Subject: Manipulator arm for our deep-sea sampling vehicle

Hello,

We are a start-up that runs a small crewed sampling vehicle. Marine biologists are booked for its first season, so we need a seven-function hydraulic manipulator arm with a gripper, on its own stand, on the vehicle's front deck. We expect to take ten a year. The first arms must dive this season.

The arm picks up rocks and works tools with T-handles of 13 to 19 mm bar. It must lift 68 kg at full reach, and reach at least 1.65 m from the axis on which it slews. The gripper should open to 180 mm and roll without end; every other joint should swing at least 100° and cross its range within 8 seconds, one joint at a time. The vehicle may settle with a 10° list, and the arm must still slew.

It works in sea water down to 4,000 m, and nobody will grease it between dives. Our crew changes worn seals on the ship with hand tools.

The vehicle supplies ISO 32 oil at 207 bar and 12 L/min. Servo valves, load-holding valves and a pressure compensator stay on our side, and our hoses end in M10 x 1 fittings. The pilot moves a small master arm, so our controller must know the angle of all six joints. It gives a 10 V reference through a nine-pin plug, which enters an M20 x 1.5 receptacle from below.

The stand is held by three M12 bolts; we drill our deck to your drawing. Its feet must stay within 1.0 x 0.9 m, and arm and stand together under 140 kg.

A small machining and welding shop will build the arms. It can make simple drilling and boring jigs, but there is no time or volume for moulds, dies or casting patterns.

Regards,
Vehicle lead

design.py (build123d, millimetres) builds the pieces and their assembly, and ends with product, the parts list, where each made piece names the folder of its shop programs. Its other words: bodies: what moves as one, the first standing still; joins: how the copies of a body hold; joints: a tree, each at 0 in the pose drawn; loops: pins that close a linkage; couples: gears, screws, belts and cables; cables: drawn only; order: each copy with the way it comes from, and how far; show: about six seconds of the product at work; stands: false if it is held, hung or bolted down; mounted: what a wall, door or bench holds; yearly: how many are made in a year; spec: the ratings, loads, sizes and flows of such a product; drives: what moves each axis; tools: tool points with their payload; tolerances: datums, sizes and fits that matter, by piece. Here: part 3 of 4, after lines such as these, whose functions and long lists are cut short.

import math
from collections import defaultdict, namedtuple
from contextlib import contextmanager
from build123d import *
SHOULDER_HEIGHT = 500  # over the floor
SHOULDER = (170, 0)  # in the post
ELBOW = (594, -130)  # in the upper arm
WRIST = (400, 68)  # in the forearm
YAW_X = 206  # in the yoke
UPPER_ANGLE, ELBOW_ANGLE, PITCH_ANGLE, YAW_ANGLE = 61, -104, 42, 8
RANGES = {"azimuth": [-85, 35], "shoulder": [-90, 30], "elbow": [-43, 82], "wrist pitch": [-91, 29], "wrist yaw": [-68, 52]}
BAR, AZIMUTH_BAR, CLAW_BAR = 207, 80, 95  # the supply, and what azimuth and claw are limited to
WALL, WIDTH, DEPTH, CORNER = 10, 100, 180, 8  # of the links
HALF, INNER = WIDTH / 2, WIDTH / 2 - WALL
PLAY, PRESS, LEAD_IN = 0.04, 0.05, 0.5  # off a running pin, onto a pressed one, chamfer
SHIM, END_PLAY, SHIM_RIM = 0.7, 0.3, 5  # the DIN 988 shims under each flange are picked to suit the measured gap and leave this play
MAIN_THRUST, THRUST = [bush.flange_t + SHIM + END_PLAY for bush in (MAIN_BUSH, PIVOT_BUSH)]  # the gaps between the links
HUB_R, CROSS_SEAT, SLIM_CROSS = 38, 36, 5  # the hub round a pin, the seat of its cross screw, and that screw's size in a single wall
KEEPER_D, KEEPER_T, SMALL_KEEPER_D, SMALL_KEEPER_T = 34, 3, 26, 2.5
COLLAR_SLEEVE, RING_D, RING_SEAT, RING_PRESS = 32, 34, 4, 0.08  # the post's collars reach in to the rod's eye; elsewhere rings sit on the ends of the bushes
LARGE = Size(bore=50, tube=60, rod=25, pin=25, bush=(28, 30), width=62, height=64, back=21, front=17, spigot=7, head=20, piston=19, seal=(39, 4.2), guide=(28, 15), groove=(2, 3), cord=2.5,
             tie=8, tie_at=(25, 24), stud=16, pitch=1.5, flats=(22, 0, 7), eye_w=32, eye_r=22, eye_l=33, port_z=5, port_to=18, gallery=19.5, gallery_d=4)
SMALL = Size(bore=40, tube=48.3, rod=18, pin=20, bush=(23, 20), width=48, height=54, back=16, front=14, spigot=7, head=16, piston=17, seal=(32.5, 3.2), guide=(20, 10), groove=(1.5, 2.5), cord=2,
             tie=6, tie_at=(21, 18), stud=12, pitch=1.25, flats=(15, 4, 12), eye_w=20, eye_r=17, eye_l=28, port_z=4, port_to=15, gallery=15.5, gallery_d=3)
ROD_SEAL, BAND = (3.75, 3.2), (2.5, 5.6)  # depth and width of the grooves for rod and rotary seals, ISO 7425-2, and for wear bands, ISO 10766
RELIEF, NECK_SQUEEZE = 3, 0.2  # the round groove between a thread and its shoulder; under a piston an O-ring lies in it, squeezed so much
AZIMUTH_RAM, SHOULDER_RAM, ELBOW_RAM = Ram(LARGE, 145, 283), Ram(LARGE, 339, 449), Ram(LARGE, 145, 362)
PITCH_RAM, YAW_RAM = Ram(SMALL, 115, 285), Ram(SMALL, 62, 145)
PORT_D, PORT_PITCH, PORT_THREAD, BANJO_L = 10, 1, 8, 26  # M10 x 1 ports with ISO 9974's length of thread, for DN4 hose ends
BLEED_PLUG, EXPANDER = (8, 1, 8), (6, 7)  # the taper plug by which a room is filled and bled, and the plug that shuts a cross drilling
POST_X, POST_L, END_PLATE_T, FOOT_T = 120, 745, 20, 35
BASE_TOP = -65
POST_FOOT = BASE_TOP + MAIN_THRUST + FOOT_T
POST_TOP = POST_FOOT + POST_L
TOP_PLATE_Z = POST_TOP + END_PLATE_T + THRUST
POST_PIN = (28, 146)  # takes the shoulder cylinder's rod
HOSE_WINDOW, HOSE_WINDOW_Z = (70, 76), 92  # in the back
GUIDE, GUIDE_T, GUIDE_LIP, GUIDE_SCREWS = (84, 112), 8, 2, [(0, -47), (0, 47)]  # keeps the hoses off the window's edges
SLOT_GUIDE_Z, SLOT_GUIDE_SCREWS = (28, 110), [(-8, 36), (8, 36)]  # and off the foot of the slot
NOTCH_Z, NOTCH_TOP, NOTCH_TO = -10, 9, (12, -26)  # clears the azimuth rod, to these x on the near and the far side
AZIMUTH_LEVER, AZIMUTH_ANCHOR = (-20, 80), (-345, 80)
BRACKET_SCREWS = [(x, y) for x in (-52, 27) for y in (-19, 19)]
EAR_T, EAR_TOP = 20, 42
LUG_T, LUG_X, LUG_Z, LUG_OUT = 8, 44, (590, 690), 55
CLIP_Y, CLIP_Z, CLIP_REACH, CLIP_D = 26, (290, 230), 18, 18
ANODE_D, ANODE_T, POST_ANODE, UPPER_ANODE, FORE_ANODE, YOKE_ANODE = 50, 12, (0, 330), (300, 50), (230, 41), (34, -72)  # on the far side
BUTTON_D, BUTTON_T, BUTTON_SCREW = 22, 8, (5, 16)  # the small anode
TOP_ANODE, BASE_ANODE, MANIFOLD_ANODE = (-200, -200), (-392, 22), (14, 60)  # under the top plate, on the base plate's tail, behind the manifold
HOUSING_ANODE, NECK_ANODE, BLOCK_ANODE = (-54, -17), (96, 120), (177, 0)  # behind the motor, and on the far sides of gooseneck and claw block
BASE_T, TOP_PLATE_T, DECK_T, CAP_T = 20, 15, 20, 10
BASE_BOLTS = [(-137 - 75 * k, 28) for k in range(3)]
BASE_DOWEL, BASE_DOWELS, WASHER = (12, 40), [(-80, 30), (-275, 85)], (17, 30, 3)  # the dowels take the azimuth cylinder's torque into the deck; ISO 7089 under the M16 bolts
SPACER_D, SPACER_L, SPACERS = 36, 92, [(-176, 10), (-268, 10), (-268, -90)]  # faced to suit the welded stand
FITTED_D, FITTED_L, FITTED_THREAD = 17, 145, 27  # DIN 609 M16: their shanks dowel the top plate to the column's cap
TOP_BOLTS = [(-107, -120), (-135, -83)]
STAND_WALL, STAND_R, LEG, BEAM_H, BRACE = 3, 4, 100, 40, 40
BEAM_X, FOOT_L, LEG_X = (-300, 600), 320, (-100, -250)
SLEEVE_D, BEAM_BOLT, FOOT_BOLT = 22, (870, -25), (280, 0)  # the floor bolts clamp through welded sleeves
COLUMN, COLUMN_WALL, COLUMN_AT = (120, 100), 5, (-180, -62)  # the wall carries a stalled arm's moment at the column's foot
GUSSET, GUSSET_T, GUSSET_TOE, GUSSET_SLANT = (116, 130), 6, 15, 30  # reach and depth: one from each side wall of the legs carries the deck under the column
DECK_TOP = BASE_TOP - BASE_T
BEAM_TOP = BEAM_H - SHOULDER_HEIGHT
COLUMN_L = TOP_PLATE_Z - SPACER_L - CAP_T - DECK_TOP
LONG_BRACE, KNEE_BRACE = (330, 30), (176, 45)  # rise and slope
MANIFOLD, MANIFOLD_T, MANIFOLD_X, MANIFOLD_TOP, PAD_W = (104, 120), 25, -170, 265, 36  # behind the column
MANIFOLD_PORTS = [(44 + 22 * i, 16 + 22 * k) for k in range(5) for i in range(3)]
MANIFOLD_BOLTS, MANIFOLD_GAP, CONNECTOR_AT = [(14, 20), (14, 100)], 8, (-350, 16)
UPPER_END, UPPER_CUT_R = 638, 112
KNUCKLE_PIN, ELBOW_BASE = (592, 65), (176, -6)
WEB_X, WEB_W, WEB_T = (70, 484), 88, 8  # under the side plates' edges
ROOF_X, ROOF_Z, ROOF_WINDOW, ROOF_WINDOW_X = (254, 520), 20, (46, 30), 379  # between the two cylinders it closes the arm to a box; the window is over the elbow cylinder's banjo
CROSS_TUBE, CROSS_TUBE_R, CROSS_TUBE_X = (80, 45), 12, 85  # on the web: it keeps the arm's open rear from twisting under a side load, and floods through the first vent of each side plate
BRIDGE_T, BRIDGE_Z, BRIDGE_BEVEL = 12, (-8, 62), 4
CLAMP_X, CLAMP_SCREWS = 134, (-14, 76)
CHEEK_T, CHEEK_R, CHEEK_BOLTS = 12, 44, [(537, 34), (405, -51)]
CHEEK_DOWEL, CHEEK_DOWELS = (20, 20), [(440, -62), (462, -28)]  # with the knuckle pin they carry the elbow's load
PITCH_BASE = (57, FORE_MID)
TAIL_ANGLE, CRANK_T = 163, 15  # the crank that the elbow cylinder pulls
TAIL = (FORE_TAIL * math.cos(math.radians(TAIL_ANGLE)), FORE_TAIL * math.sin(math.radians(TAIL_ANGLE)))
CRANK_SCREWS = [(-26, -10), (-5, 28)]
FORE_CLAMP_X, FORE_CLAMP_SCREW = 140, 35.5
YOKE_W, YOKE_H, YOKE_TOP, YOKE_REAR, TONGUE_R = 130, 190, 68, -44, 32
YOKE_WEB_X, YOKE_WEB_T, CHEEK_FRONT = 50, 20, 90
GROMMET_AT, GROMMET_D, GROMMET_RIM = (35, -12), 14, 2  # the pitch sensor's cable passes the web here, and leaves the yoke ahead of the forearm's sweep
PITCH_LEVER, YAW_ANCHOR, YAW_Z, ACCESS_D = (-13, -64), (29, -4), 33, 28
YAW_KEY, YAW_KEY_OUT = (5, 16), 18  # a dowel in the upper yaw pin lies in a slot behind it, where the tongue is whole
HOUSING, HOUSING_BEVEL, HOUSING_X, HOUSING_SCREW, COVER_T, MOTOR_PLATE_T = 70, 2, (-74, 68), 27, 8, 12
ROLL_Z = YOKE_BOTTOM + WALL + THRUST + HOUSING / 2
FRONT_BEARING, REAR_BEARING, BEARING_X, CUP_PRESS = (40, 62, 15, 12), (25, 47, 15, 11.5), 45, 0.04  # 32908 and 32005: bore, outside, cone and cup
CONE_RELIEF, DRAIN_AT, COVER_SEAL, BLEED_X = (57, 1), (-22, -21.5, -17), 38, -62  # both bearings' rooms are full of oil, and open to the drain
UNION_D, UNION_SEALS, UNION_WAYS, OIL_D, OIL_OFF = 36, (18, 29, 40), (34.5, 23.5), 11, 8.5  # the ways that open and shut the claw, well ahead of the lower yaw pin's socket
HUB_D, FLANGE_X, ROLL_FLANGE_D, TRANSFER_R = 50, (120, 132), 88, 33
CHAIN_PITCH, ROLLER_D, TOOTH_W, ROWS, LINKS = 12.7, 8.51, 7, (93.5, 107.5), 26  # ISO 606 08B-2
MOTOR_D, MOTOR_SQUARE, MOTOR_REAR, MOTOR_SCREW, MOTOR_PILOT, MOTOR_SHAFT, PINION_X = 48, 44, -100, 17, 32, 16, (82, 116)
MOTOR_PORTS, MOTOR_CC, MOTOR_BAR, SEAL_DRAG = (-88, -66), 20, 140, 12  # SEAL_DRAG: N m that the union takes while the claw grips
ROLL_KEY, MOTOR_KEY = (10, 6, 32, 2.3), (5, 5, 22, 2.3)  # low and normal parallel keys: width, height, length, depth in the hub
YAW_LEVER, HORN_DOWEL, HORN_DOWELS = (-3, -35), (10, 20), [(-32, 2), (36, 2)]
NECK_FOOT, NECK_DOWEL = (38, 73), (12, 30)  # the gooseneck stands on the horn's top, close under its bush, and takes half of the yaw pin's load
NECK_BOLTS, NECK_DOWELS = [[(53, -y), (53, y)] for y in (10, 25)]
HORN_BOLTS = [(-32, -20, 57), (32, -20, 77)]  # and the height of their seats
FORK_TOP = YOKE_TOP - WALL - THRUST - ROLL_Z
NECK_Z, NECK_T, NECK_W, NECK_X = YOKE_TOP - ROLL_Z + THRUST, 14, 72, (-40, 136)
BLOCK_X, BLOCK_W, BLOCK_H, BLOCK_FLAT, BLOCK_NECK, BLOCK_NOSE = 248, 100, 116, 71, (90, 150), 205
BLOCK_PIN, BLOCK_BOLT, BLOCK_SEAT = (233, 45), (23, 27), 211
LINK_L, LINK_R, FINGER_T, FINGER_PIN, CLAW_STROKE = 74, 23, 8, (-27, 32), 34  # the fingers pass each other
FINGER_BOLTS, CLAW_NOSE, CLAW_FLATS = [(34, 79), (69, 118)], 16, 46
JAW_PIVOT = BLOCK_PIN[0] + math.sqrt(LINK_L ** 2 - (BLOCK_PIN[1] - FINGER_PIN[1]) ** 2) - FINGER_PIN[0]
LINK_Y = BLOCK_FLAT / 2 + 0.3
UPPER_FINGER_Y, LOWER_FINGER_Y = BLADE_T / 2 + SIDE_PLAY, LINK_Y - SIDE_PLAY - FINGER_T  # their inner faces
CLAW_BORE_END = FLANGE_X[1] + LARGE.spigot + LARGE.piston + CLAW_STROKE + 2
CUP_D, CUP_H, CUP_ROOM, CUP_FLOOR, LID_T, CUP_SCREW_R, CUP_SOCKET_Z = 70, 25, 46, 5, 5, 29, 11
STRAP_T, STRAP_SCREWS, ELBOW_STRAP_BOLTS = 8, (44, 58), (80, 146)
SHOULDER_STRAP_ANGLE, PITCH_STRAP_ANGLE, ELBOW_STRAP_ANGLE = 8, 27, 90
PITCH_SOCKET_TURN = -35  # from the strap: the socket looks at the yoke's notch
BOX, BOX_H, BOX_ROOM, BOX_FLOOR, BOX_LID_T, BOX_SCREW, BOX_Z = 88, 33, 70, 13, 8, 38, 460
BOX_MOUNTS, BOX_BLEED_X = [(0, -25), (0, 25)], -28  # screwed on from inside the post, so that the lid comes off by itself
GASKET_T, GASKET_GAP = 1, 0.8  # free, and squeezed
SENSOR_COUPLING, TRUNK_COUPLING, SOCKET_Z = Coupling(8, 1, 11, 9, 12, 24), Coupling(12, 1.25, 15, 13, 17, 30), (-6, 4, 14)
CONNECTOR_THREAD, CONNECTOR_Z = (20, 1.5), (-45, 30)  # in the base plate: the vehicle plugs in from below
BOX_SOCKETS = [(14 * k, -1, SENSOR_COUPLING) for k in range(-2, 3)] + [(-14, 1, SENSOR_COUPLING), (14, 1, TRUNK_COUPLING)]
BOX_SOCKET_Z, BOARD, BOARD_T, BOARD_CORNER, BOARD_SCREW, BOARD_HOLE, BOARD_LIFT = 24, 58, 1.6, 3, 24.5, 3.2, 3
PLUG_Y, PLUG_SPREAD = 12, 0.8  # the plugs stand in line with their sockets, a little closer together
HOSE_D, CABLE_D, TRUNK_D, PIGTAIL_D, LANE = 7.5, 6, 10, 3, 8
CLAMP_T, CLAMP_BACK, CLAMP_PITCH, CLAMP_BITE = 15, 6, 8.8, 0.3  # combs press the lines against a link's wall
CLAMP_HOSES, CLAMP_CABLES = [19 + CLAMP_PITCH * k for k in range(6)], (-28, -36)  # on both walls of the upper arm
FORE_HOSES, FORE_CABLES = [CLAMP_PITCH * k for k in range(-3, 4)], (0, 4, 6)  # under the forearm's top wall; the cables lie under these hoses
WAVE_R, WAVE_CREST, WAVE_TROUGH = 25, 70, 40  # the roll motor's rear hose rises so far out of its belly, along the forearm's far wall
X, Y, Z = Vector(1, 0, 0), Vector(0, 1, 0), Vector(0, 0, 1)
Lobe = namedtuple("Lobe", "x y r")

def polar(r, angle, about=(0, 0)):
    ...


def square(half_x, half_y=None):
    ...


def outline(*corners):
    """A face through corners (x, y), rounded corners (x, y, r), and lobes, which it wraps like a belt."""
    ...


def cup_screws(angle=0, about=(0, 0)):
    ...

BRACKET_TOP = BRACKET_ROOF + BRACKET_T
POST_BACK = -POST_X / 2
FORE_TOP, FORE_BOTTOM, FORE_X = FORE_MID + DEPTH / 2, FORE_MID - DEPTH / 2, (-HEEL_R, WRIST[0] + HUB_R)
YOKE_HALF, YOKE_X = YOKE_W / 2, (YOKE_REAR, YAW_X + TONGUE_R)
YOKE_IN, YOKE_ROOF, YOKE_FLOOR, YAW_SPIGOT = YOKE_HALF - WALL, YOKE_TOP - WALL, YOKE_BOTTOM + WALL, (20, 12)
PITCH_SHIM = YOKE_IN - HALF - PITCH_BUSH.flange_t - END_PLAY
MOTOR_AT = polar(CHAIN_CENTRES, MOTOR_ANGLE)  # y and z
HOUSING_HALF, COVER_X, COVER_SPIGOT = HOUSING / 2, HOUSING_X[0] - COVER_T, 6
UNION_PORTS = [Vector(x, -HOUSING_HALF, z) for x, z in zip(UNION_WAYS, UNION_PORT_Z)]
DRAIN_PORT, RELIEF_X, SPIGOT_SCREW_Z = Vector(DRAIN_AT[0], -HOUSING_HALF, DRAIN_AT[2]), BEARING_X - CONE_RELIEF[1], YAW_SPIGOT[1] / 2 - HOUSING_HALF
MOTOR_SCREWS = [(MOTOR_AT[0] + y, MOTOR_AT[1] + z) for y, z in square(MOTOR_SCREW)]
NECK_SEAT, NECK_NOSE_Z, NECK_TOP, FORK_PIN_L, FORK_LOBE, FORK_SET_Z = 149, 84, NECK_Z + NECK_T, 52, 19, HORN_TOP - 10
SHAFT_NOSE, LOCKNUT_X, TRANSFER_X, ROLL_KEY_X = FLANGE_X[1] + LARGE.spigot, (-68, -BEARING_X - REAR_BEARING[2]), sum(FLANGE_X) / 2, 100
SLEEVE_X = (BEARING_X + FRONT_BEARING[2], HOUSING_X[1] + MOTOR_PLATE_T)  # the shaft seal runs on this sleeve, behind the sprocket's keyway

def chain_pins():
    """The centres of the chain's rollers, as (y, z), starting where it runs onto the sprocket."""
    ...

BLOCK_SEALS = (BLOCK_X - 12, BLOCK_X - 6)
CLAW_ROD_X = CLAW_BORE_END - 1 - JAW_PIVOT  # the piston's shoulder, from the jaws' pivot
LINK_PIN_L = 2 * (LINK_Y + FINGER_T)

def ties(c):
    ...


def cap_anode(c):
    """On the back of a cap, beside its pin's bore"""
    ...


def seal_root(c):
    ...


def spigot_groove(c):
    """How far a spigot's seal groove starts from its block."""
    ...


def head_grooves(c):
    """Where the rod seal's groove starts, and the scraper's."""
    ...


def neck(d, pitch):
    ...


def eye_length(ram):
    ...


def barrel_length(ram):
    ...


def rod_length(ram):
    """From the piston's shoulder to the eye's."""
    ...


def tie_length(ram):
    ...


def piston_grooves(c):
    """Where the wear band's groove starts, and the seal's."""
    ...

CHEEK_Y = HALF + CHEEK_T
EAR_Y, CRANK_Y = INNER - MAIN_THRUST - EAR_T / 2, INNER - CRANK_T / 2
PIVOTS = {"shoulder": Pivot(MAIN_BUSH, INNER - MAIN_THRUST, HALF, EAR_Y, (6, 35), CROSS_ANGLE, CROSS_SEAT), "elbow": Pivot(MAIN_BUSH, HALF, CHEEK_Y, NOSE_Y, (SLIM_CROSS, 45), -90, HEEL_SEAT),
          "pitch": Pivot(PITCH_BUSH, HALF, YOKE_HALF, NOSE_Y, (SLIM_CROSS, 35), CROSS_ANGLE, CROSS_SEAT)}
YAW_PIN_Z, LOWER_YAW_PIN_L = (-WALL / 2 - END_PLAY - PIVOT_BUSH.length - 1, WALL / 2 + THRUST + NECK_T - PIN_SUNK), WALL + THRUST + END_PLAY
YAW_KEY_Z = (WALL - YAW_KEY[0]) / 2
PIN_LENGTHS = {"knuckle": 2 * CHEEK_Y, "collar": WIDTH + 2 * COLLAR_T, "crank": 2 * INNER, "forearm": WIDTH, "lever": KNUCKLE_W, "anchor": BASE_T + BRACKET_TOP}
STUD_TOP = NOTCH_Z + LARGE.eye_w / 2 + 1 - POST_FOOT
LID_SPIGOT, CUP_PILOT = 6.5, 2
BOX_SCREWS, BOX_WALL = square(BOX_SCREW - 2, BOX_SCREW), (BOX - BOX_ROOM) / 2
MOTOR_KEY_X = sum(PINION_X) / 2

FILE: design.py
def make_roller_chain():
    pins, half = chain_pins()[0], TOOTH_W / 2 + 0.4
    with BuildPart() as part:
        add([Solid.make_cylinder(2.2, ROWS[1] - ROWS[0] + 2 * half + 9, Plane(origin=(ROWS[0] - half - 4.5, *p), z_dir=X)) for p in pins])
        add([Solid.make_cylinder(ROLLER_D / 2, 2 * half, Plane(origin=(row - half, *p), z_dir=X)) for p in pins for row in ROWS])
        plates = []
        for k, (a, b) in enumerate(zip(pins, pins[1:] + pins[:1])):
            link, off = Plane.YZ * outline(Lobe(*a, 5.7 - k % 2 * 0.4), Lobe(*b, 5.7 - k % 2 * 0.4)), half + k % 2 * 1.55
            starts = {round(x, 2) for row in ROWS for x in (row + off, row - off - 1.5)}
            plates += [Solid.extrude(Pos(x, 0, 0) * link, X * 1.5) for x in starts]
        add(plates)
    return part.part


# ---- Where the pieces go, and in which order ----

ARM = Pos(0, 0, SHOULDER_HEIGHT) * Rot(0, 0, 180)
UPPER = ARM * Pos(SHOULDER[0], 0, SHOULDER[1]) * Rot(0, -UPPER_ANGLE, 0)
FORE = UPPER * Pos(ELBOW[0], 0, ELBOW[1]) * Rot(0, -ELBOW_ANGLE, 0)
YOKE = FORE * Pos(WRIST[0], 0, WRIST[1]) * Rot(0, -PITCH_ANGLE, 0)
ROLL = YOKE * Pos(YAW_X, 0, ROLL_Z) * Rot(0, 0, YAW_ANGLE)
MOTOR = ROLL * Pos(0, *MOTOR_AT)

places, bodies, rams, eyes, ports = defaultdict(list), defaultdict(list), {}, {}, {}
joins, joints, loops, flows, cables, benches = [], [], [], [], [], [[]]
SCREWS = {"ISO4762": "Cap screw", "ISO7380": "Button screw", "ISO10642": "Flush screw", "ISO4017": "Hex bolt", "ISO4026": "Set screw"}
standard = {}
TRAVEL = 120  # of a piece on its way in, unless its step gives a length


def point(frame, *at):
    return (frame * Pos(*at)).position


def toward(frame, way):
    return point(frame, way) - frame.position


def at(frame, origin, way=Z, x=None):
    return frame * Plane(origin=origin, z_dir=way, x_dir=x).location


def across(frame, spot, y, side=1, angle=0):
    """At (x, z) of a link, with z pointing across it."""
    x, z = polar(1, angle)
    return at(frame, (spot[0], y, spot[1]), Y * side, (x, 0, z))


def upright(frame, y):
    """A plate that stands in a link's side plane, from y toward the far side."""
    return frame * Pos(0, y, 0) * Rot(90, 0, 0)


def axial(frame, x, side=1):
    return at(frame, (x, 0, 0), X * side, Y)


def way_in(way):
    return {"path": [list(move) for move in way]} if isinstance(way, list) else {"from": list(way.normalized()), "travel": round(way.length) if way.length > 2 else TRAVEL}


def copy(piece, body, place):
    places[piece].append(place)
    bodies[body].append(f"{piece}-{len(places[piece])}")
    return bodies[body][-1]


def fit(piece, body, place, way=None, in_place=None, **joined):
    """Puts a copy on, from its own +z unless a way or a path is given; joined: press, weld or glue to other copies."""
    name = copy(piece, body, place)
    benches[-1].append({"put": [name], **({"in_place": in_place} if in_place else way_in(way or toward(place, Z)))})
    for how, others in joined.items():
        joins.extend([name, other, how] for other in (others if isinstance(others, list) else [others]))
    return name


def unit(fixed, moving, way):
    """Both parts of a bought unit, in one step."""
    names = [copy(*fixed), copy(*moving)]
    benches[-1].append({"put": names, **way_in(way)})
    return names


@contextmanager
def group(name, way):
    benches.append([])
    yield
    built = benches.pop()
    benches[-1] += [{"group": name, "steps": built}, {"put": ["@" + name], **way_in(way)}]


def screw(norm, d, length, body, place, **joined):
    standard[name := f"{SCREWS[norm]} M{d}x{length}"] = f"{norm} M{d}x{length}"
    return fit(name, body, place, **joined)


def seal(bore, cord, body, place, way=None):
    standard[name := f"O-ring {bore:g}x{cord:g}"] = f"ORING {bore:g}x{cord:g}"
    return fit(name, body, place, way)


def nut(d, body, place):
    standard[name := f"Lock nut M{d}"] = f"ISO7040 M{d}"
    fit(name, body, place)


def washer(body, place):
    """For M16; gives the place on top of it."""
    standard["Washer M16"] = "ISO7089 M16"
    fit("Washer M16", body, place)
    return place * Pos(0, 0, WASHER[2])


def doweled(size, body, place, pressed_in):
    standard[name := "Dowel {}x{}".format(*size)] = "ISO2338 {}x{}".format(*size)
    fit(name, body, place, press=pressed_in)


def hinge(name, on, moves, place, **more):
    joints.append({"name": name, "type": "hinge", "on": on, "moves": moves, "at": list(place.position), "axis": list(toward(place, Z)), **more})


def banjo(name, body, place):
    ports[name] = (body, point(place, BANJO_L, 0, 5.5), toward(place, X))
    fit("Banjo hose end", body, place)


def hose_end(name, body, place):
    ports[name] = (body, point(place, 0, 0, BANJO_L), toward(place, Z))
    fit("Straight hose end", body, place)


def oil_way(name, chamber, bar):
    """From a hose end into the room on one side of a piston."""
    _, mouth, out = ports[name]
    flows.append({"of": "hydraulic oil", "bar": bar, "in": list(mouth - out * 2), "out": list(chamber), "bore": 2.5})


def coupling(name, body, place, terminal, size=SENSOR_COUPLING):
    """A socket in a wall with its pigtail to a terminal inside, and the plug of the cable outside."""
    label, out = "Trunk" if size is TRUNK_COUPLING else "Sensor", toward(place, Z)
    fit(label + " socket", body, place)
    fit(label + " plug", body, place)
    ports[name] = (body, point(place, 0, 0, size.length), out)
    cables.append({"d": PIGTAIL_D, "finish": "black plastic", "through": [[body, list(spot), list(out)] for spot in (terminal, point(place, 0, 0, SOCKET_Z[0]))]})


def bushed(label, body, place, wall, way=None, shim_t=SHIM):
    """A flanged bush with its shims behind the flange, pressed into a wall whose face is z = 0."""
    with group(f"{label.lower()} bush {len(places[label + ' bush']) + 1}", way or toward(place, Z)):
        fit(label + " bush", body, place * Pos(0, 0, shim_t), press=wall)
        fit(label + " shim", body, place, toward(place, -Z))


def kept(body, place, small=False, norm="ISO7380", through=0):
    """A keeper and its screw on the end of a pin."""
    fit("Small keeper" if small else "Keeper", body, place)
    screw(norm, *((8, 12) if small else (10, 20 + through)), body, place * Pos(0, 0, SMALL_KEEPER_T if small else KEEPER_T))


def pinned(piece, length, body, frame, spot, head="ISO7380", collar=None, small=False):
    fit(piece, body, across(frame, spot, 0))
    for side in (1, -1):
        if collar:
            fit(collar, body, across(frame, spot, side * HALF, side))
        kept(body, across(frame, spot, side * length / 2, side), small, head)


def pivot(piece, joint, body, frame, spot):
    """A main pin from the far side, and the cross screw that keys it to the inner member."""
    p = PIVOTS[joint]
    place = across(frame, spot, 0, 1, p.angle)
    fit(piece, body, place, toward(frame, -Y))
    screw("ISO4762", *p.screw, body, at(place, (p.seat, 0, p.y), X), way=toward(place, X * (p.screw[1] + 15)))
    return place


def far_side(frame, spot, half=HALF):
    return across(frame, spot, -half, -1)


def anode(body, place):
    fit("Anode", body, place)
    screw("ISO4762", 6, 16, body, place * Pos(0, 0, ANODE_T - 5))


def button_anode(body, place):
    fit("Button anode", body, place)
    screw("ISO10642", *BUTTON_SCREW, body, place * Pos(0, 0, BUTTON_T))


def sensor(name, body, turning, place, slot, look="Sensor", kind="Potentiometer"):
    """A potentiometer in its cup; slot: the way that the slot in the pin's end runs."""
    out = toward(place, Z)
    with group(name + " sensor", out):
        fit(look + " cup", body, place)
        unit((kind, body, place), (kind + " shaft", turning, Plane(place.position, slot, out).location), out)
        coupling(name + " sensor", body, at(place, (CUP_D / 2 - 1, 0, CUP_SOCKET_Z), X), point(place, 11, 0, CUP_SOCKET_Z))
        fit("Bleed plug", body, at(place, (0.5 - CUP_D / 2, 0, CUP_SOCKET_Z), -X))
    lid = place * Pos(0, 0, CUP_H)
    with group(name + " sensor lid", out):
        fit(look + " lid", body, lid)
        seal(CUP_ROOM - 2 * LARGE.groove[0], LARGE.cord, body, lid * Pos(0, 0, 3 - LID_SPIGOT), -out)
    for x, y in cup_screws():
        screw("ISO10642", 4, 35, body, lid * Pos(x, y, LID_T))


def piston_on(name, label, c, body, place):
    """A piston with its wear band and seal, screwed onto the rod's end over an O-ring. A pin spanner tightens it against the rod's flats, to more than the cylinder's force."""
    band, ring_at = piston_grooves(c)
    root = neck(c.stud, c.pitch)
    seal(math.floor(2 * root) / 2, round((c.stud - root) / 2 / (1 - NECK_SQUEEZE), 1), body, place * Pos(0, 0, c.piston - RELIEF / 2), toward(place, -Z))
    with group(name + " piston", toward(place, -Z)):
        piston_copy = fit(label + " piston", body, place)
        fit(label + " piston seal", body, place * Pos(0, 0, ring_at))
        fit(label + " wear band", body, place * Pos(0, 0, band), in_place="opened")
    return piston_copy


def rod_seals(label, body, place, grooves):
    fit(label + " rod seal", body, place * Pos(0, 0, grooves[0]))
    fit(label + " scraper", body, place * Pos(0, 0, grooves[1]))


def ringed(body, place, half, bushes):
    """The rings that fill the room beside a cap or an eye, pressed onto the ends of its bushes."""
    for side, bush in zip((1, -1), bushes):
        fit("Short ring", body, at(place, (0, side * half, 0), Y * side), press=bush)

def cylinder(joint, name, ram, on, works, base, tip, side, way, ferrules=(180, 180), head_turn=0, rings=()):
    """A tie-rod cylinder from base on one body to tip on another; side: where its cap's port looks; rings: the ends that have them."""
    c, length, run = ram.size, (tip - base).length, (tip - base).normalized()
    label, fixed, moving = "Large" if c is LARGE else "Small", f"{name.lower()} barrel", f"{name.lower()} ram"
    place = Plane(base, side - run * side.dot(run), run).location
    head = place * Pos(0, 0, c.front + barrel_length(ram)) * Rot(0, 0, head_turn)
    shoulder, eye = place * Pos(0, 0, length - eye_length(ram) - rod_length(ram)), place * Pos(0, 0, length)
    seal_z, stroke_out = spigot_groove(c) + c.groove[1] / 2, barrel_length(ram) + c.head
    cap_half, eye_half = c.width / 2 + RING_SEAT * ("cap" in rings), c.eye_w / 2 + RING_SEAT if "eye" in rings else c.bush[1] / 2
    with group(name.lower() + " cylinder", way):
        cap = fit(label + " cap", fixed, place)
        bushes = [fit(f"Bush {c.pin}x{c.bush[0]}x{c.bush[1]}", fixed, at(place, (0, end * (cap_half - c.bush[1]), 0), Y * end), press=cap) for end in (1, -1)]
        ringed(fixed, place, c.width / 2, bushes if "cap" in rings else ())
        button_anode(fixed, at(place, cap_anode(c), -Z))
        seal(seal_root(c), c.cord, fixed, place * Pos(0, 0, c.front + seal_z))
        tube = fit({145: "Short"}.get(ram.stroke, name) + " barrel", fixed, place * Pos(0, 0, c.front))
        with group(name.lower() + " rod", run * stroke_out):
            eye_copy = fit(name + " rod", moving, shoulder)
            if ram is not YAW_RAM:
                eye_copy = fit(label + " eye", moving, eye)
            bush = fit(f"Bush {c.pin}x{c.bush[0]}x{2 * eye_half:g}", moving, at(eye, (0, -eye_half, 0), Y), press=eye_copy)
            ringed(moving, eye, c.eye_w / 2, [bush] * 2 if "eye" in rings else ())
            with group(name.lower() + " head", -run * (stroke_out + c.piston)):  # from the piston's end, so that its seals pass no flats
                block = fit(label + " head", fixed, head)
                fit(label + " rod bush", fixed, head * Pos(0, 0, -c.spigot), -run, press=block)
                rod_seals(label, fixed, head, head_grooves(c))
                seal(seal_root(c), c.cord, fixed, head * Pos(0, 0, -seal_z), -run)
            rams[joint] = [tube, piston_on(name.lower(), label, c, moving, shoulder * Pos(0, 0, -c.piston))]
        for x, y in ties(c):
            standard[tie := f"Tie rod M{c.tie}x{tie_length(ram):g}"] = f"ROD M{c.tie}x{tie_length(ram):g}"
            fit(tie, fixed, head * Pos(x, y, c.head + c.tie + 2))
            nut(c.tie, fixed, head * Pos(x, y, c.head))
        banjo(name + " cap", fixed, at(place, (c.height / 2, 0, c.port_z), X, Z) * Rot(0, 0, ferrules[0]))
        banjo(name + " head", fixed, at(head, (c.height / 2, 0, c.head / 2 - 1), X, Z) * Rot(0, 0, ferrules[1]))
    for end, chamber in (("cap", point(place, c.gallery, 0, c.front + c.spigot + 3)), ("head", point(head, c.gallery, 0, -c.spigot - 3))):
        oil_way(f"{name} {end}", chamber, AZIMUTH_BAR if ram is AZIMUTH_RAM else BAR)
    eyes[joint] = {on: base, works: tip}
    hinge(fixed, on, fixed, at(place, (0, 0, 0), Y))
    joints.append({"name": moving, "type": "slide", "on": fixed, "moves": moving, "at": list(head.position), "axis": list(run), "range": [ram.closed - length, ram.closed + ram.stroke - length]})
    loops.append({"between": [moving, works], "at": list(tip), "axis": list(toward(place, Y))})


def xz(frame, spot):
    return point(frame, spot[0], 0, spot[1])


PAD = at(ARM, (MANIFOLD_X, COLUMN_AT[1] - COLUMN[1] / 2, MANIFOLD_TOP), X, -Y)


def stand():
    beam_copy = fit("Floor beam", "stand", ARM * Pos(BEAM_X[0], LEG / 2, -SHOULDER_HEIGHT))
    feet = [fit("Floor foot", "stand", ARM * Pos(LEG_X[1], LEG / 2 * (1 + side), -SHOULDER_HEIGHT) * Rot(0, 0, 90 * side), weld=beam_copy) for side in (1, -1)]
    for member, bolt, place in zip((beam_copy, *feet), (BEAM_BOLT, FOOT_BOLT, FOOT_BOLT), places["Floor beam"] + places["Floor foot"]):
        fit("Bolt sleeve", "stand", place * Pos(*bolt, 0), weld=member)
    legs = [fit("Leg", "stand", ARM * Pos(x, LEG / 2, BEAM_TOP), weld=beam_copy) for x in LEG_X]

    def braced(piece, size, x, y, heading, others):
        frame = ARM * Pos(x, y, BEAM_TOP + size[0]) * Rot(0, 0, heading)
        fit(piece, "stand", frame * Rot(0, size[1], 0), toward(frame, (X + Z).normalized()), weld=others)

    braced("Knee brace", KNEE_BRACE, LEG_X[0] + LEG / 2, STAND_R + BRACE / 2, 0, [legs[0], beam_copy])
    braced("Long brace", LONG_BRACE, LEG_X[0] + LEG / 2, LEG - STAND_R - BRACE / 2, 0, [legs[0], beam_copy])
    for side, foot in zip((1, -1), feet):
        braced("Knee brace", KNEE_BRACE, LEG_X[1], LEG / 2 * (1 + side), 90 * side, [legs[1], foot])
    deck = fit("Deck", "stand", ARM * Pos(0, 0, DECK_TOP - DECK_T), weld=legs)
    for leg, x, outward in zip(legs, LEG_X, (1, -1)):
        for side in (1, -1):  # the outer two slant in under the column's far corners
            frame = ARM * Pos(x + side * (LEG / 2 - STAND_R - GUSSET_T / 2), 0, DECK_TOP - DECK_T) * Rot(0, 0, -side * GUSSET_SLANT * (side == outward))
            fit("Gusset", "stand", at(frame, (min(side, 0) * GUSSET_T, 0, 0), X, -Y), toward(frame, -Y), weld=[leg, deck])
    column = fit("Column", "stand", ARM * Pos(*COLUMN_AT, DECK_TOP), weld=deck)
    fit("Column cap", "stand", ARM * Pos(0, 0, DECK_TOP + COLUMN_L), weld=column)
    fit("Manifold pad", "stand", PAD, toward(ARM, -Y), weld=column)
    return [beam_copy, *feet], deck


def base_and_post(deck):
    with group("base plate", Z):
        base = fit("Base plate", "stand", ARM * Pos(0, 0, DECK_TOP))
        bushed("Main", "stand", ARM * Pos(0, 0, BASE_TOP), base)
        fit("Bulkhead connector", "stand", end := ARM * Pos(*CONNECTOR_AT, BASE_TOP))
        ports["connector"] = ("stand", point(end, 0, 0, CONNECTOR_Z[1]), Z)
        button_anode("stand", ARM * Pos(*BASE_ANODE, BASE_TOP))
    for x, y in BASE_BOLTS:
        screw("ISO4017", 16, 40, "stand", washer("stand", ARM * Pos(x, y, BASE_TOP)))
    for x, y in BASE_DOWELS:  # the deck is reamed through the plate's holes
        doweled(BASE_DOWEL, "stand", ARM * Pos(x, y, DECK_TOP - DECK_T), deck)
    with group("post", Z):  # TIG welded; then the ears are bored in line, the head plate is reamed in a jig that centres in the foot pin's seat, and all is anodised before the pins go in
        tube = fit("Post", "post", ARM)
        foot = fit("Foot plate", "post", ARM * Pos(0, 0, POST_FOOT - FOOT_T), -Z, weld=tube)
        fit("Head plate", "post", ARM * Pos(0, 0, POST_TOP), weld=tube)
        for side in (1, -1):
            fit("Shoulder ear", "post", upright(ARM * Pos(SHOULDER[0], 0, 0), side * EAR_Y + EAR_T / 2), toward(ARM, X), weld=[tube, foot])
        fit("Stow lug", "post", at(ARM, (LUG_X + LUG_T, -HALF, LUG_Z[0]), -X, -Y), toward(ARM, -Y), weld=tube)
        fit("Foot pin", "post", at(ARM, (0, 0, POST_FOOT - FOOT_T), -Z), press=foot)
        fit("Lever stud", "post", ARM * Pos(*AZIMUTH_LEVER, POST_FOOT), press=foot)
        fit("Azimuth pin", "post", ARM * Pos(0, 0, POST_TOP))
        screw("ISO4762", 6, 60, "post", at(ARM, (POST_BACK, 0, POST_TOP + END_PLATE_T / 2), -X))
        for side in (1, -1):
            fit("Post collar", "post", across(ARM, POST_PIN, side * HALF, side), press=tube)
        anode("post", far_side(ARM, POST_ANODE))
        junction_box(at(ARM, (POST_BACK, 0, BOX_Z), -X, -Y))
        fit("Hose guide", "post", guide := at(ARM, (POST_BACK, 0, HOSE_WINDOW_Z), -X, -Y))
        for x, y in GUIDE_SCREWS:
            screw("ISO7380", 5, 16, "post", guide * Pos(x, y, GUIDE_T))
        fit("Slot guide", "post", guide := at(ARM, (-POST_BACK, 0, 0), X, Y))
        for x, y in SLOT_GUIDE_SCREWS:
            screw("ISO7380", 5, 16, "post", guide * Pos(x, y, GUIDE_T))
        for z in CLIP_Z:
            fit("Cable clip", "post", clip := at(ARM, (POST_BACK, CLIP_Y - CLIP_REACH, z), -X, Y))
            screw("ISO4762", 6, 12, "post", clip * Pos(0, 0, 2))
    for x, y in SPACERS:
        fit("Spacer post", "stand", ARM * Pos(x, y, TOP_PLATE_Z - SPACER_L))
    top = ARM * Pos(0, 0, TOP_PLATE_Z + TOP_PLATE_T)
    with group("top plate", Z):
        plate_copy = fit("Top plate", "stand", ARM * Pos(0, 0, TOP_PLATE_Z))
        bushed("Pivot", "stand", at(ARM, (0, 0, TOP_PLATE_Z), -Z), plate_copy)
        anode("stand", at(ARM, (*TOP_ANODE, TOP_PLATE_Z), -Z))
    for x, y in SPACERS:  # the plate is clamped where the post turns freely, and the cap is reamed through plate and spacers
        fit("Fitted bolt", "stand", washer("stand", top * Pos(x, y, 0)), Z * (FITTED_L + 10))
        nut(16, "stand", washer("stand", at(ARM, (x, y, DECK_TOP + COLUMN_L), -Z)))
    for x, y in TOP_BOLTS:  # for the vehicle's earth strap and lanyard
        screw("ISO4762", 10, 12, "stand", top * Pos(x, y, 0))
    sensor("Azimuth", "stand", "post", top * Rot(0, 0, 120), toward(ARM, X), "Azimuth sensor")
    base, tip = point(ARM, *AZIMUTH_ANCHOR, NOTCH_Z), point(ARM, *AZIMUTH_LEVER, NOTCH_Z)
    cylinder("azimuth", "Azimuth", AZIMUTH_RAM, "stand", "post", base, tip, toward(ARM, Y), Z, (-90, -90))
    kept("post", ARM * Pos(*AZIMUTH_LEVER, POST_FOOT + STUD_TOP))
    fit("Anchor bracket", "stand", bracket := ARM * Pos(*AZIMUTH_ANCHOR, BASE_TOP), toward(ARM, -X))
    fit("Anchor pin", "stand", bracket * Pos(0, 0, (BRACKET_TOP - BASE_T) / 2))
    for x, y in BRACKET_SCREWS:  # through deck and base plate
        screw("ISO4762", 10, 55, "stand", at(bracket, (x, y, -BASE_T - DECK_T), -Z))
    kept("stand", bracket * Pos(0, 0, BRACKET_TOP))
    kept("stand", at(bracket, (0, 0, -BASE_T - DECK_T), -Z), through=DECK_T)
    block = PAD * Pos(MANIFOLD_GAP, 0, -MANIFOLD_T)
    with group("manifold", toward(ARM, -X)):
        fit("Manifold", "stand", block)
        button_anode("stand", at(block, (*MANIFOLD_ANODE, 0), -Z))
        for k, (x, y) in enumerate(MANIFOLD_PORTS):
            hose_end(k, "stand", block * Pos(x, y, MANIFOLD_T))
    for x, y in MANIFOLD_BOLTS:
        screw("ISO4762", 8, 35, "stand", at(block, (x, y, 0), -Z))
    hinge("azimuth", "stand", "post", ARM, range=RANGES["azimuth"])


def junction_box(place):
    with group("junction box", toward(place, Z)):
        fit("Junction box", "post", place)
        for x, y in square(BOARD_SCREW):
            fit("Board spacer", "post", place * Pos(x, y, BOX_FLOOR))
        fit("Junction board", "post", place * Pos(0, 0, BOX_FLOOR + BOARD_LIFT))
        for x, y in square(BOARD_SCREW):
            screw("ISO4762", 3, 10, "post", place * Pos(x, y, BOX_FLOOR + BOARD_LIFT + BOARD_T))
        for k, (x, side, size) in enumerate(BOX_SOCKETS):
            coupling(f"box {k}", "post", at(place, (x, side * BOX / 2, BOX_SOCKET_Z), Y * side, Z), point(place, PLUG_SPREAD * x, side * PLUG_Y, BOX_FLOOR + BOARD_LIFT + BOARD_T + 5), size)
        fit("Bleed plug", "post", at(place, (BOX_BLEED_X, BOX / 2, BOX_SOCKET_Z), Y))
    for x, y in BOX_MOUNTS:
        screw("ISO4762", 5, 16, "post", at(place, (x, y, -WALL), -Z))
    fit("Box gasket", "post", place * Pos(0, 0, BOX_H))
    fit("Box lid", "post", place * Pos(0, 0, BOX_H + GASKET_GAP))
    for x, y in BOX_SCREWS:
        screw("ISO4762", 4, 20, "post", place * Pos(x, y, BOX_H + GASKET_GAP + BOX_LID_T))


def inner_bushes(label, body, frame, y, walls, out, shim_t=SHIM):
    """Two flanged bushes, pressed in from between the walls."""
    for side, wall in zip((1, -1), walls):
        bushed(label, body, across(frame, (0, 0), side * y, -side), wall, [toward(frame, Y * -side * 18), toward(frame, out)], shim_t)


def strapped(name, piece, body, turning, frame, spot, y, angle, socket_turn, slot):
    place = across(frame, spot, y, 1, angle)
    fit(piece, body, place)
    for r in ELBOW_STRAP_BOLTS if piece == "Elbow strap" else STRAP_SCREWS:
        screw(*(("ISO7380", 8, 16) if piece == "Elbow strap" else ("ISO4762", 6, 16)), body, place * Pos(r, 0, STRAP_T))
    sensor(name, body, turning, place * Pos(0, 0, STRAP_T) * Rot(0, 0, -socket_turn), toward(slot, X))


def arm():
    rear, outward = toward(UPPER, Z), toward(UPPER, X)
    with group("upper arm", toward(ARM, X)):  # TIG welded, then bored in line and anodised before the bushes go in
        web = fit("Upper web", "upper arm", UPPER * Pos(0, 0, -DEPTH / 2 - WEB_T))
        sides = [fit("Near side plate", "upper arm", upright(UPPER, HALF), toward(UPPER, Y), weld=web), fit("Far side plate", "upper arm", upright(UPPER, -INNER), toward(UPPER, -Y), weld=web)]
        fit("Cross tube", "upper arm", upright(UPPER, INNER) * Pos(CROSS_TUBE_X, (CROSS_TUBE[1] - DEPTH) / 2), rear * DEPTH, weld=[web, *sides])
        fit("Upper roof", "upper arm", UPPER * Pos(0, 0, ROOF_Z), weld=sides)
        fit("Bridge", "upper arm", at(UPPER, (UPPER_END - BRIDGE_T, 0, sum(BRIDGE_Z) / 2), X, Z), weld=sides)
        inner_bushes("Main", "upper arm", UPPER, INNER, sides, -X * 120)
        for side, wall in zip((1, -1), sides):
            for spot in CHEEK_DOWELS:
                doweled(CHEEK_DOWEL, "upper arm", across(UPPER, spot, side * INNER, side), wall)
        anode("upper arm", far_side(UPPER, UPPER_ANODE))
        under_bridge = [outward * 40 - rear * 14, outward * 170 - rear * 16, outward * 140, rear * -150]
        cylinder("elbow", "Elbow", ELBOW_RAM, "upper arm", "forearm", xz(UPPER, ELBOW_BASE), xz(FORE, TAIL), -rear, under_bridge, head_turn=180, rings=("cap", "eye"))
        pinned("Collar pin", PIN_LENGTHS["collar"], "upper arm", UPPER, ELBOW_BASE, "ISO4017", "Arm collar")
        for side in (1, -1):
            fit("Hose clamp", "upper arm", at(UPPER, (CLAMP_X - side * CLAMP_T / 2, side * INNER, 0), X * side, Z), [toward(UPPER, Y * -side * LANE), rear * 140])
            for z in CLAMP_SCREWS:
                screw("ISO10642", 5, 20, "upper arm", across(UPPER, (CLAMP_X, z), side * HALF, side))
    shoulder_pin = pivot("Shoulder pin", "shoulder", "post", ARM, SHOULDER)
    strapped("Shoulder", "Sensor tab", "upper arm", "post", UPPER, (0, 0), HALF, SHOULDER_STRAP_ANGLE, 120, shoulder_pin)

    with group("forearm", toward(FORE, X)):
        fit("Forearm", "forearm", FORE)
        for side in (1, -1):
            fit("Elbow crank", "forearm", upright(FORE, side * CRANK_Y + CRANK_T / 2), toward(FORE, -X))
            for spot in CRANK_SCREWS:
                screw("ISO10642", 6, 25, "forearm", across(FORE, spot, side * HALF, side))
        cylinder("wrist pitch", "Pitch", PITCH_RAM, "forearm", "yoke", xz(FORE, PITCH_BASE), xz(YOKE, PITCH_LEVER), toward(FORE, Z), toward(FORE, -X), (180, 160))
        pinned("Forearm pin", PIN_LENGTHS["forearm"], "forearm", FORE, PITCH_BASE)
        anode("forearm", far_side(FORE, FORE_ANODE))
        fit("Forearm clamp", "forearm", at(FORE, (FORE_CLAMP_X + CLAMP_T / 2, 0, FORE_TOP - WALL), -X, Y), toward(FORE, -X))
        for side in (1, -1):
            screw("ISO10642", 5, 20, "forearm", FORE * Pos(FORE_CLAMP_X, side * FORE_CLAMP_SCREW, FORE_TOP))
    pinned("Crank pin", PIN_LENGTHS["crank"], "forearm", FORE, TAIL)
    for side, piece in ((1, "Near cheek"), (-1, "Far cheek")):
        with group(piece.lower(), toward(UPPER, Y * side)):
            cheek_copy = fit(piece, "upper arm", upright(UPPER, CHEEK_Y if side > 0 else -HALF))
            bushed("Main", "upper arm", across(UPPER, ELBOW, side * (HALF + MAIN_THRUST), -side), cheek_copy)
        for spot in CHEEK_BOLTS:
            screw("ISO10642", 8, 20, "upper arm", across(UPPER, spot, side * CHEEK_Y, side))
    elbow_pin = pivot("Elbow pin", "elbow", "forearm", FORE, (0, 0))
    strapped("Elbow", "Elbow strap", "upper arm", "forearm", UPPER, ELBOW, CHEEK_Y, ELBOW_STRAP_ANGLE, -60, elbow_pin)
    base, tip = xz(UPPER, KNUCKLE_PIN), xz(ARM, POST_PIN)
    cylinder("shoulder", "Shoulder", SHOULDER_RAM, "upper arm", "post", base, tip, -rear, [rear * 58, Z * 150, toward(ARM, X * 150)], (0, 180), 180, ("cap",))
    pinned("Knuckle pin", PIN_LENGTHS["knuckle"], "upper arm", UPPER, KNUCKLE_PIN)
    pinned("Collar pin", PIN_LENGTHS["collar"], "post", ARM, POST_PIN, "ISO4017")

    with group("yoke", toward(YOKE, X)):  # TIG welded; then the pivots and the anchor pin's seat are bored in line, and all is anodised before the bushes go in
        tube = fit("Yoke", "yoke", YOKE)
        with group("knuckle", toward(YOKE, -X)):
            web = fit("Yoke web", "yoke", at(YOKE, (YOKE_WEB_X, 0, 0), X, Y), weld=tube)
            fit("Knuckle", "yoke", YOKE, toward(YOKE, -X), weld=web)
        inner_bushes("Pitch", "yoke", YOKE, YOKE_IN, [tube, tube], -X * 80, PITCH_SHIM)
        bushed("Pivot", "yoke", YOKE * Pos(YAW_X, 0, YOKE_FLOOR), tube, [toward(YOKE, Z * 14), toward(YOKE, X * 80)])
        anode("yoke", far_side(YOKE, YOKE_ANODE, YOKE_HALF))
        fit("Grommet", "yoke", at(YOKE, (YOKE_WEB_X + YOKE_WEB_T, *GROMMET_AT), X), press=web)
    pitch_pin = pivot("Pitch pin", "pitch", "forearm", FORE, WRIST)
    pinned("Lever pin", PIN_LENGTHS["lever"], "yoke", YOKE, PITCH_LEVER, small=True)
    strapped("Pitch", "Pitch tab", "yoke", "forearm", YOKE, (0, 0), YOKE_HALF, PITCH_STRAP_ANGLE, PITCH_SOCKET_TURN, pitch_pin)
    for name, on, moves, frame in (("shoulder", "post", "upper arm", UPPER), ("elbow", "upper arm", "forearm", FORE), ("wrist pitch", "forearm", "yoke", YOKE)):
        hinge(name, on, moves, at(frame, (0, 0, 0), -Y), range=RANGES[name])


def keyed(piece, size, body, frame, x, shaft_d):
    fit(piece, body, at(frame, (x, shaft_d / 2 + size[3] - 0.2 - size[1], 0), Y, X))


def roll_unit():
    ahead = toward(ROLL, X)
    housing = fit("Roll housing", "wrist", ROLL)
    for x in UNION_SEALS:
        fit("Rotary seal", "wrist", axial(ROLL, x - ROD_SEAL[1] / 2))
    fit("Bleed plug", "wrist", ROLL * Pos(BLEED_X, 0, HOUSING_HALF))
    button_anode("wrist", ROLL * Pos(*HOUSING_ANODE, HOUSING_HALF))
    races = []
    for piece, side in (("Front bearing", 1), ("Rear bearing", -1)):
        place = axial(ROLL, side * BEARING_X, side)
        races.append(unit((piece + " cup", "wrist", place), (piece + " cone", "hand", place), ahead * side))
        joins.append([races[-1][0], housing, "press"])
    fit("Shaft seal", "wrist", axial(ROLL, HOUSING_X[1] - 7), press=housing)
    plate_place = axial(ROLL, HOUSING_X[1])
    fit("Motor plate", "wrist", plate_place)
    for x, y in square(HOUSING_SCREW):
        screw("ISO10642", 6, 25, "wrist", plate_place * Pos(x, y, MOTOR_PLATE_T))
    motor = unit(("Roll motor", "wrist", MOTOR), ("Motor shaft", "motor shaft", MOTOR), -ahead)
    for x, y in MOTOR_SCREWS:
        screw("ISO10642", 5, 20, "wrist", plate_place * Pos(x, y, MOTOR_PLATE_T))
    for k, x in enumerate(MOTOR_PORTS):
        hose_end(f"Motor {k}", "wrist", at(MOTOR, (x, -MOTOR_D / 2, 0), -Y))
    keyed("Motor key", MOTOR_KEY, "motor shaft", MOTOR, MOTOR_KEY_X, MOTOR_SHAFT)
    pinion = fit("Pinion", "motor shaft", MOTOR, ahead)
    fit("Large washer M6", "motor shaft", axial(MOTOR, PINION_X[1]))
    screw("ISO7380", 6, 12, "motor shaft", axial(MOTOR, PINION_X[1] + 1.6))
    with group("roll shaft", ahead):
        shaft = fit("Roll shaft", "hand", ROLL)
        keyed("Roll key", ROLL_KEY, "hand", ROLL, ROLL_KEY_X, FRONT_BEARING[0])
        sprocket = fit("Sprocket", "hand", ROLL, -ahead)
        seal(FRONT_BEARING[0] - 2 * LARGE.groove[0], LARGE.cord, "hand", axial(ROLL, sum(SLEEVE_X) / 2, -1))
        fit("Seal sleeve", "hand", axial(ROLL, SLEEVE_X[1], -1))
        seal(seal_root(LARGE), LARGE.cord, "hand", axial(ROLL, FLANGE_X[1] + LARGE.spigot / 2))
        fit("Port plug", "hand", at(ROLL, (SHAFT_NOSE, 0, -OIL_OFF), X))
        fit("Expander plug", "hand", at(ROLL, (TRANSFER_X, 0, EXPANDER[1] - ROLL_FLANGE_D / 2), -Z), press=shaft)
    fit("Locknut", "hand", axial(ROLL, LOCKNUT_X[1], -1))
    with group("roll cover", -ahead):
        fit("Roll cover", "wrist", ROLL)
        seal(REAR_BEARING[1] - 2 * LARGE.groove[0], LARGE.cord, "wrist", axial(ROLL, HOUSING_X[0] + 3))
        seal(COVER_SEAL, SMALL.cord, "wrist", axial(ROLL, COVER_X + SMALL.groove[0] / 2, -1))
    for y, z in square(HOUSING_SCREW):
        screw("ISO10642", 6, 20, "wrist", at(ROLL, (COVER_X, y, z), -X))
    sensor("Roll", "wrist", "hand", at(ROLL, (COVER_X, 0, 0), -X, -Y), toward(ROLL, Y), kind="Roll potentiometer")
    chain = fit("Roller chain", "wrist", ROLL, in_place="opened")
    for k, spot in enumerate(UNION_PORTS):
        banjo(f"Claw {k}", "wrist", at(ROLL, spot, -Y, -X))
    banjo("Drain", "wrist", at(ROLL, DRAIN_PORT, -Y, -X))
    for x, y in HORN_DOWELS:
        doweled(HORN_DOWEL, "wrist", ROLL * Pos(x, y, HOUSING_HALF - HORN_DOWEL[1] / 2), housing)
    with group("yaw horn", toward(ROLL, Z)):
        horn = fit("Yaw horn", "wrist", ROLL)
        bushed("Pivot", "wrist", ROLL * Pos(0, 0, FORK_TOP), horn)
    for x, y, z in HORN_BOLTS:
        screw("ISO4762", 8, round(z - HOUSING_HALF + 13), "wrist", ROLL * Pos(x, y, z))
    cylinder("wrist yaw", "Yaw", YAW_RAM, "yoke", "wrist", point(YOKE, *YAW_ANCHOR, YAW_Z), point(ROLL, *YAW_LEVER, YAW_Z - ROLL_Z), toward(YOKE, Y), toward(YOKE, -X), (180, 170))
    fit("Fork pin", "wrist", ROLL * Pos(*YAW_LEVER, FORK_TOP - FORK_PIN_L / 2))
    screw("ISO4026", 6, 8, "wrist", at(ROLL, (YAW_LEVER[0], YAW_LEVER[1] - (SMALL.pin - PLAY) / 2 - 8, FORK_SET_Z), -Y))
    hinge("wrist roll", "wrist", "hand", axial(ROLL, 0))
    hinge("roll motor", "wrist", "motor shaft", axial(MOTOR, 0))
    return motor, horn, {"follows": "roll motor", "drive": "wrist roll", "between": [pinion, sprocket], "belt": chain}


def claw():
    ahead, pivot_place = toward(ROLL, X), ROLL * Pos(JAW_PIVOT, 0, 0)
    with group("claw block", ahead):
        block = fit("Claw block", "hand", ROLL)
        fit("Large rod bush", "hand", axial(ROLL, BLOCK_SEALS[0] - 3, -1), press=block)
        rod_seals("Large", "hand", axial(ROLL, 0), BLOCK_SEALS)
        button_anode("hand", far_side(ROLL, BLOCK_ANODE, BLOCK_W / 2))
        for z, side in square(BLOCK_PIN[1], 1):
            fit("Bush 16x18x15", "hand", across(ROLL, (BLOCK_PIN[0], z), side * (BLOCK_FLAT / 2 - 15), side), press=block)
        fit("Expander plug", "hand", at(ROLL, (CLAW_BORE_END + 1, 0, EXPANDER[1] - BLOCK_H / 2), -Z), press=block)
        fit("Claw rod", "claw rod", pivot_place, ahead)  # stud first, so that the seals pass no flats
        rams["claw"] = [block, piston_on("claw", "Large", LARGE, "claw rod", axial(pivot_place, CLAW_ROD_X - LARGE.piston))]
        seal(7, 1.5, "hand", at(ROLL, (FLANGE_X[1] + 0.575, 0, -TRANSFER_R), -X))
    for y, z in square(*BLOCK_BOLT):
        screw("ISO4762", 8, 90, "hand", at(ROLL, (BLOCK_SEAT, y, z), X))
    for jaw, turned, inner in (("upper", 0, UPPER_FINGER_Y), ("lower", 180, LOWER_FINGER_Y)):
        frame, body = pivot_place * Rot(turned, 0, 0), jaw + " jaw"
        with group(body, ahead):
            for k, y in enumerate((-inner, inner + FINGER_T)):
                finger = fit("Finger", body, upright(frame, y), toward(frame, Y))
                for spot in ((0, 0), FINGER_PIN):
                    fit("Bush 16x18x8", body, across(frame, spot, y - FINGER_T), press=finger)
                for spot in FINGER_BOLTS[:0 if k else None]:
                    fit(jaw.capitalize() + " finger spacer", body, across(frame, spot, -inner))
            side = -1 if turned else 1
            for spot in FINGER_BOLTS:
                screw("ISO4762", 6, 80 if turned else 45, body, across(frame, spot, side * (inner + FINGER_T), side))
                nut(6, body, across(frame, spot, -side * (inner + FINGER_T), -side))
        hinge(body, "claw rod", body, at(frame, (0, 0, 0), Y))
    fit("Jaw pin", "claw rod", across(pivot_place, (0, 0), 0))
    for side in (1, -1):
        kept("claw rod", across(pivot_place, (0, 0), side * LINK_Y, side), True)
    lean = math.degrees(math.asin((BLOCK_PIN[1] - FINGER_PIN[1]) / LINK_L))
    for jaw, turned in (("upper", 0), ("lower", 180)):
        frame, body = ROLL * Rot(turned, 0, 0) * Pos(BLOCK_PIN[0], 0, BLOCK_PIN[1]) * Rot(0, lean, 0), jaw + " links"
        for x in (0, LINK_L):
            fit("Link pin", body, across(frame, (x, 0), 0))
        for side in (1, -1):
            fit("Jaw link", body, upright(frame, side * (LINK_Y + FINGER_T / 2) + FINGER_T / 2), toward(frame, Y * side))
            for x in (0, LINK_L):
                fit("Large washer M6", body, end := across(frame, (x, 0), side * LINK_PIN_L / 2, side))
                screw("ISO7380", 6, 12, body, end * Pos(0, 0, 1.6))
        hinge(body, "hand", body, at(frame, (0, 0, 0), Y))
        loops.append({"between": [body, jaw + " jaw"], "at": list(point(frame, LINK_L, 0, 0)), "axis": list(toward(frame, Y))})
    oil_way("Claw 0", point(ROLL, SHAFT_NOSE + 5, 0, OIL_OFF), CLAW_BAR)
    oil_way("Claw 1", point(ROLL, CLAW_BORE_END + 1, 0, -22), CLAW_BAR)
    oil_way("Drain", point(ROLL, RELIEF_X - 2, *DRAIN_AT[1:]), 1)
    joints.append({"name": "claw", "type": "slide", "on": "hand", "moves": "claw rod", "at": list(point(ROLL, BLOCK_X, 0, 0)), "axis": list(-ahead), "range": [0, CLAW_STROKE]})
    return block

def wrist():
    with group("roll unit", toward(YOKE, X)):
        motor, horn, chain_drive = roll_unit()
        block = claw()
    fit("Lower yaw pin", "wrist", at(ROLL, (0, 0, -HOUSING_HALF - LOWER_YAW_PIN_L), Z, -Y), toward(ROLL, -Z))
    screw("ISO4762", SLIM_CROSS, 35, "wrist", at(ROLL, (0, -HOUSING_HALF, SPIGOT_SCREW_Z), -Y))
    fit("Yaw anchor pin", "yoke", YOKE * Pos(*YAW_ANCHOR, YOKE_TOP))
    with group("upper yaw pin", toward(YOKE, Z)):
        pin = fit("Upper yaw pin", "yoke", yaw_pin := at(YOKE, (YAW_X, 0, YOKE_TOP - WALL / 2), Z, -X))
        doweled(YAW_KEY, "yoke", at(yaw_pin, (YAW_KEY_OUT - YAW_KEY[1], 0, YAW_KEY_Z), X), pin)
    for x, y in NECK_DOWELS:
        doweled(NECK_DOWEL, "wrist", ROLL * Pos(x, y, FORK_TOP - NECK_DOWEL[1] / 2), horn)
    with group("gooseneck", toward(ROLL, Z)):
        neck = fit("Gooseneck", "wrist", ROLL)
        bushed("Pivot", "wrist", at(ROLL, (0, 0, NECK_Z), -Z), neck)
        button_anode("wrist", far_side(ROLL, NECK_ANODE, NECK_W / 2))
    for x, y in NECK_BOLTS:
        screw("ISO4762", 10, 35, "wrist", ROLL * Pos(x, y, NECK_SEAT))
    sensor("Yaw", "wrist", "yoke", ROLL * Pos(0, 0, NECK_TOP) * Rot(0, 0, -120), toward(yaw_pin, X), "Yaw sensor")
    hinge("wrist yaw", "yoke", "wrist", ROLL, range=RANGES["wrist yaw"])
    return block, motor, chain_drive


floor_copies, deck_copy = stand()
base_and_post(deck_copy)
arm()
claw_block, motor_copies, roll_chain = wrist()


# ---- Hoses and cables ----

WALL_LANE, CABLE_LANE = INNER - HOSE_D / 2, INNER - CABLE_D / 2
FRAMES = {"stand": ARM, "post": ARM, "upper arm": UPPER, "forearm": FORE, "yoke": YOKE, "wrist": ROLL}


def via(body, spot, heading=0, sideways=0):
    """A point on a line's way, in its link's frame; heading: a vector, or an angle up from x."""
    way = heading if isinstance(heading, Vector) else Vector(polar(1, heading)[0], sideways, polar(1, heading)[1])
    return [body, list(point(FRAMES[body], *spot)), list(toward(FRAMES[body], way.normalized()))]


def end_of(name, sense):
    """A line's first or last point: the mouth of a hose end or a plug."""
    body, mouth, out = ports[name]
    return [body, list(mouth), list(out * sense)]


def line(d, finish, start, end, *way):
    cables.append({"d": d, "finish": finish, "through": [end_of(start, 1), *way, end_of(end, -1)]})


def hose(column, row, end, *way, finish="white plastic"):
    """From the manifold, between the post and the column."""
    line(HOSE_D, finish, 3 * (4 - row) + column, end, via("stand", (-110 + 9 * column, -100, 172 + 14 * row), Y), via("stand", (-110 + 9 * column, -15, 184 + 9 * row), Y),
         via("stand", (-170 - 3 * row, 22 + 10 * column, 174 + 9 * row), 200, 0.1), *way)


def through_post(column, row, front=None):
    """The loop behind the post is the slack of azimuth and shoulder. From it the hoses slide through the post's two guides, and pass between its ears."""
    back, deep = (9 * (column - 1), (116 if column == 1 else 100) - LANE * row), 214 if column else 246
    return [via("stand", (-deep - 9 * row, 22 + 10 * column, 125), -90), via("stand", (-160, 14 + 10 * column, 86 - LANE * row), 0, -0.25),
            via("post", (POST_BACK - GUIDE_T, *back)), via("post", (GUIDE_T - POST_BACK, *(front or back)))]


def clamped(body, x, y, z):
    return [via(body, (x + end * (CLAMP_T / 2 + 2), y, z)) for end in (-1, 1)]


def along_upper_arm(side, slot):
    """Through a comb, and down into a belly along the wall, which is the elbow's slack."""
    y, z = side * WALL_LANE, CLAMP_HOSES[slot]
    return [via("upper arm", (78, side * 22, z + 16), -32, side * 0.3), *clamped("upper arm", CLAMP_X, y, z), via("upper arm", (176 + 2 * slot, y, z + 1), -6),
            via("upper arm", (210 + 7.5 * slot, y, 5 * slot - 20), -75), via("upper arm", (262 + 4 * slot, y, LANE * slot - 62)), via("upper arm", (436, y, LANE * slot - 60), 5)]


def arch(y, under=0):
    """Under the bridge and over the elbow."""
    return [via("upper arm", (UPPER_END - 6, y, -14 - under), -12), via("forearm", (-78 + 0.6 * under, y, 90 - 0.8 * under), 36), via("forearm", (20, y, 118 - under), 2)]


def over_elbow(side, row, top):
    """The stack on the upper arm's wall turns flat; top: the comb's slot of its first row."""
    y = side * (WALL_LANE - LANE * row)
    return [*along_upper_arm(side, top - row), via("upper arm", (500, side * (WALL_LANE - 0.7 * LANE * row), -3 - 0.75 * LANE * row), 16 + 5 * row, -0.1 * side * row),
            via("upper arm", (565, y, -3), -4), *arch(y)]


def in_forearm_clamp(slot):
    return clamped("forearm", FORE_CLAMP_X, FORE_HOSES[slot], FORE_TOP - WALL - HOSE_D / 2)


def wave(x, y, z):
    """The innermost wrist hose has the shortest belly and the widest turn into its port; the rest of its slack lies in a wave behind the pitch pin."""
    way = [(1, WAVE_R, 90), (1, WAVE_CREST - WAVE_R, 90), (2, WAVE_CREST, 0), (3, (WAVE_CREST + WAVE_TROUGH) / 2, -62), (4, WAVE_TROUGH, 0)]
    return [via("forearm", (x + k * WAVE_R, y, z + rise), heading) for k, rise, heading in way]


def under_pitch_pin(dive, y, z, waved=False):
    """The deep belly beside the pitch cylinder is the wrist's slack."""
    belly = (dive + 48, y, z + 12)
    climb = wave(*belly) if waved else [via("forearm", (335, y, z + 20), 22)]
    return [via("forearm", (dive, y, 66), -88), via("forearm", belly), *climb, via("forearm", (WRIST[0] - 2, y, z + 58), 40), via("yoke", (44, y, z))]


def over_pitch_pin(y, low):
    """A belly under the forearm's top wall is the pitch joint's slack."""
    return [via("forearm", (192, y, 78), -80), via("forearm", (232, y, low)), via("forearm", (274, y, 72), 75)]
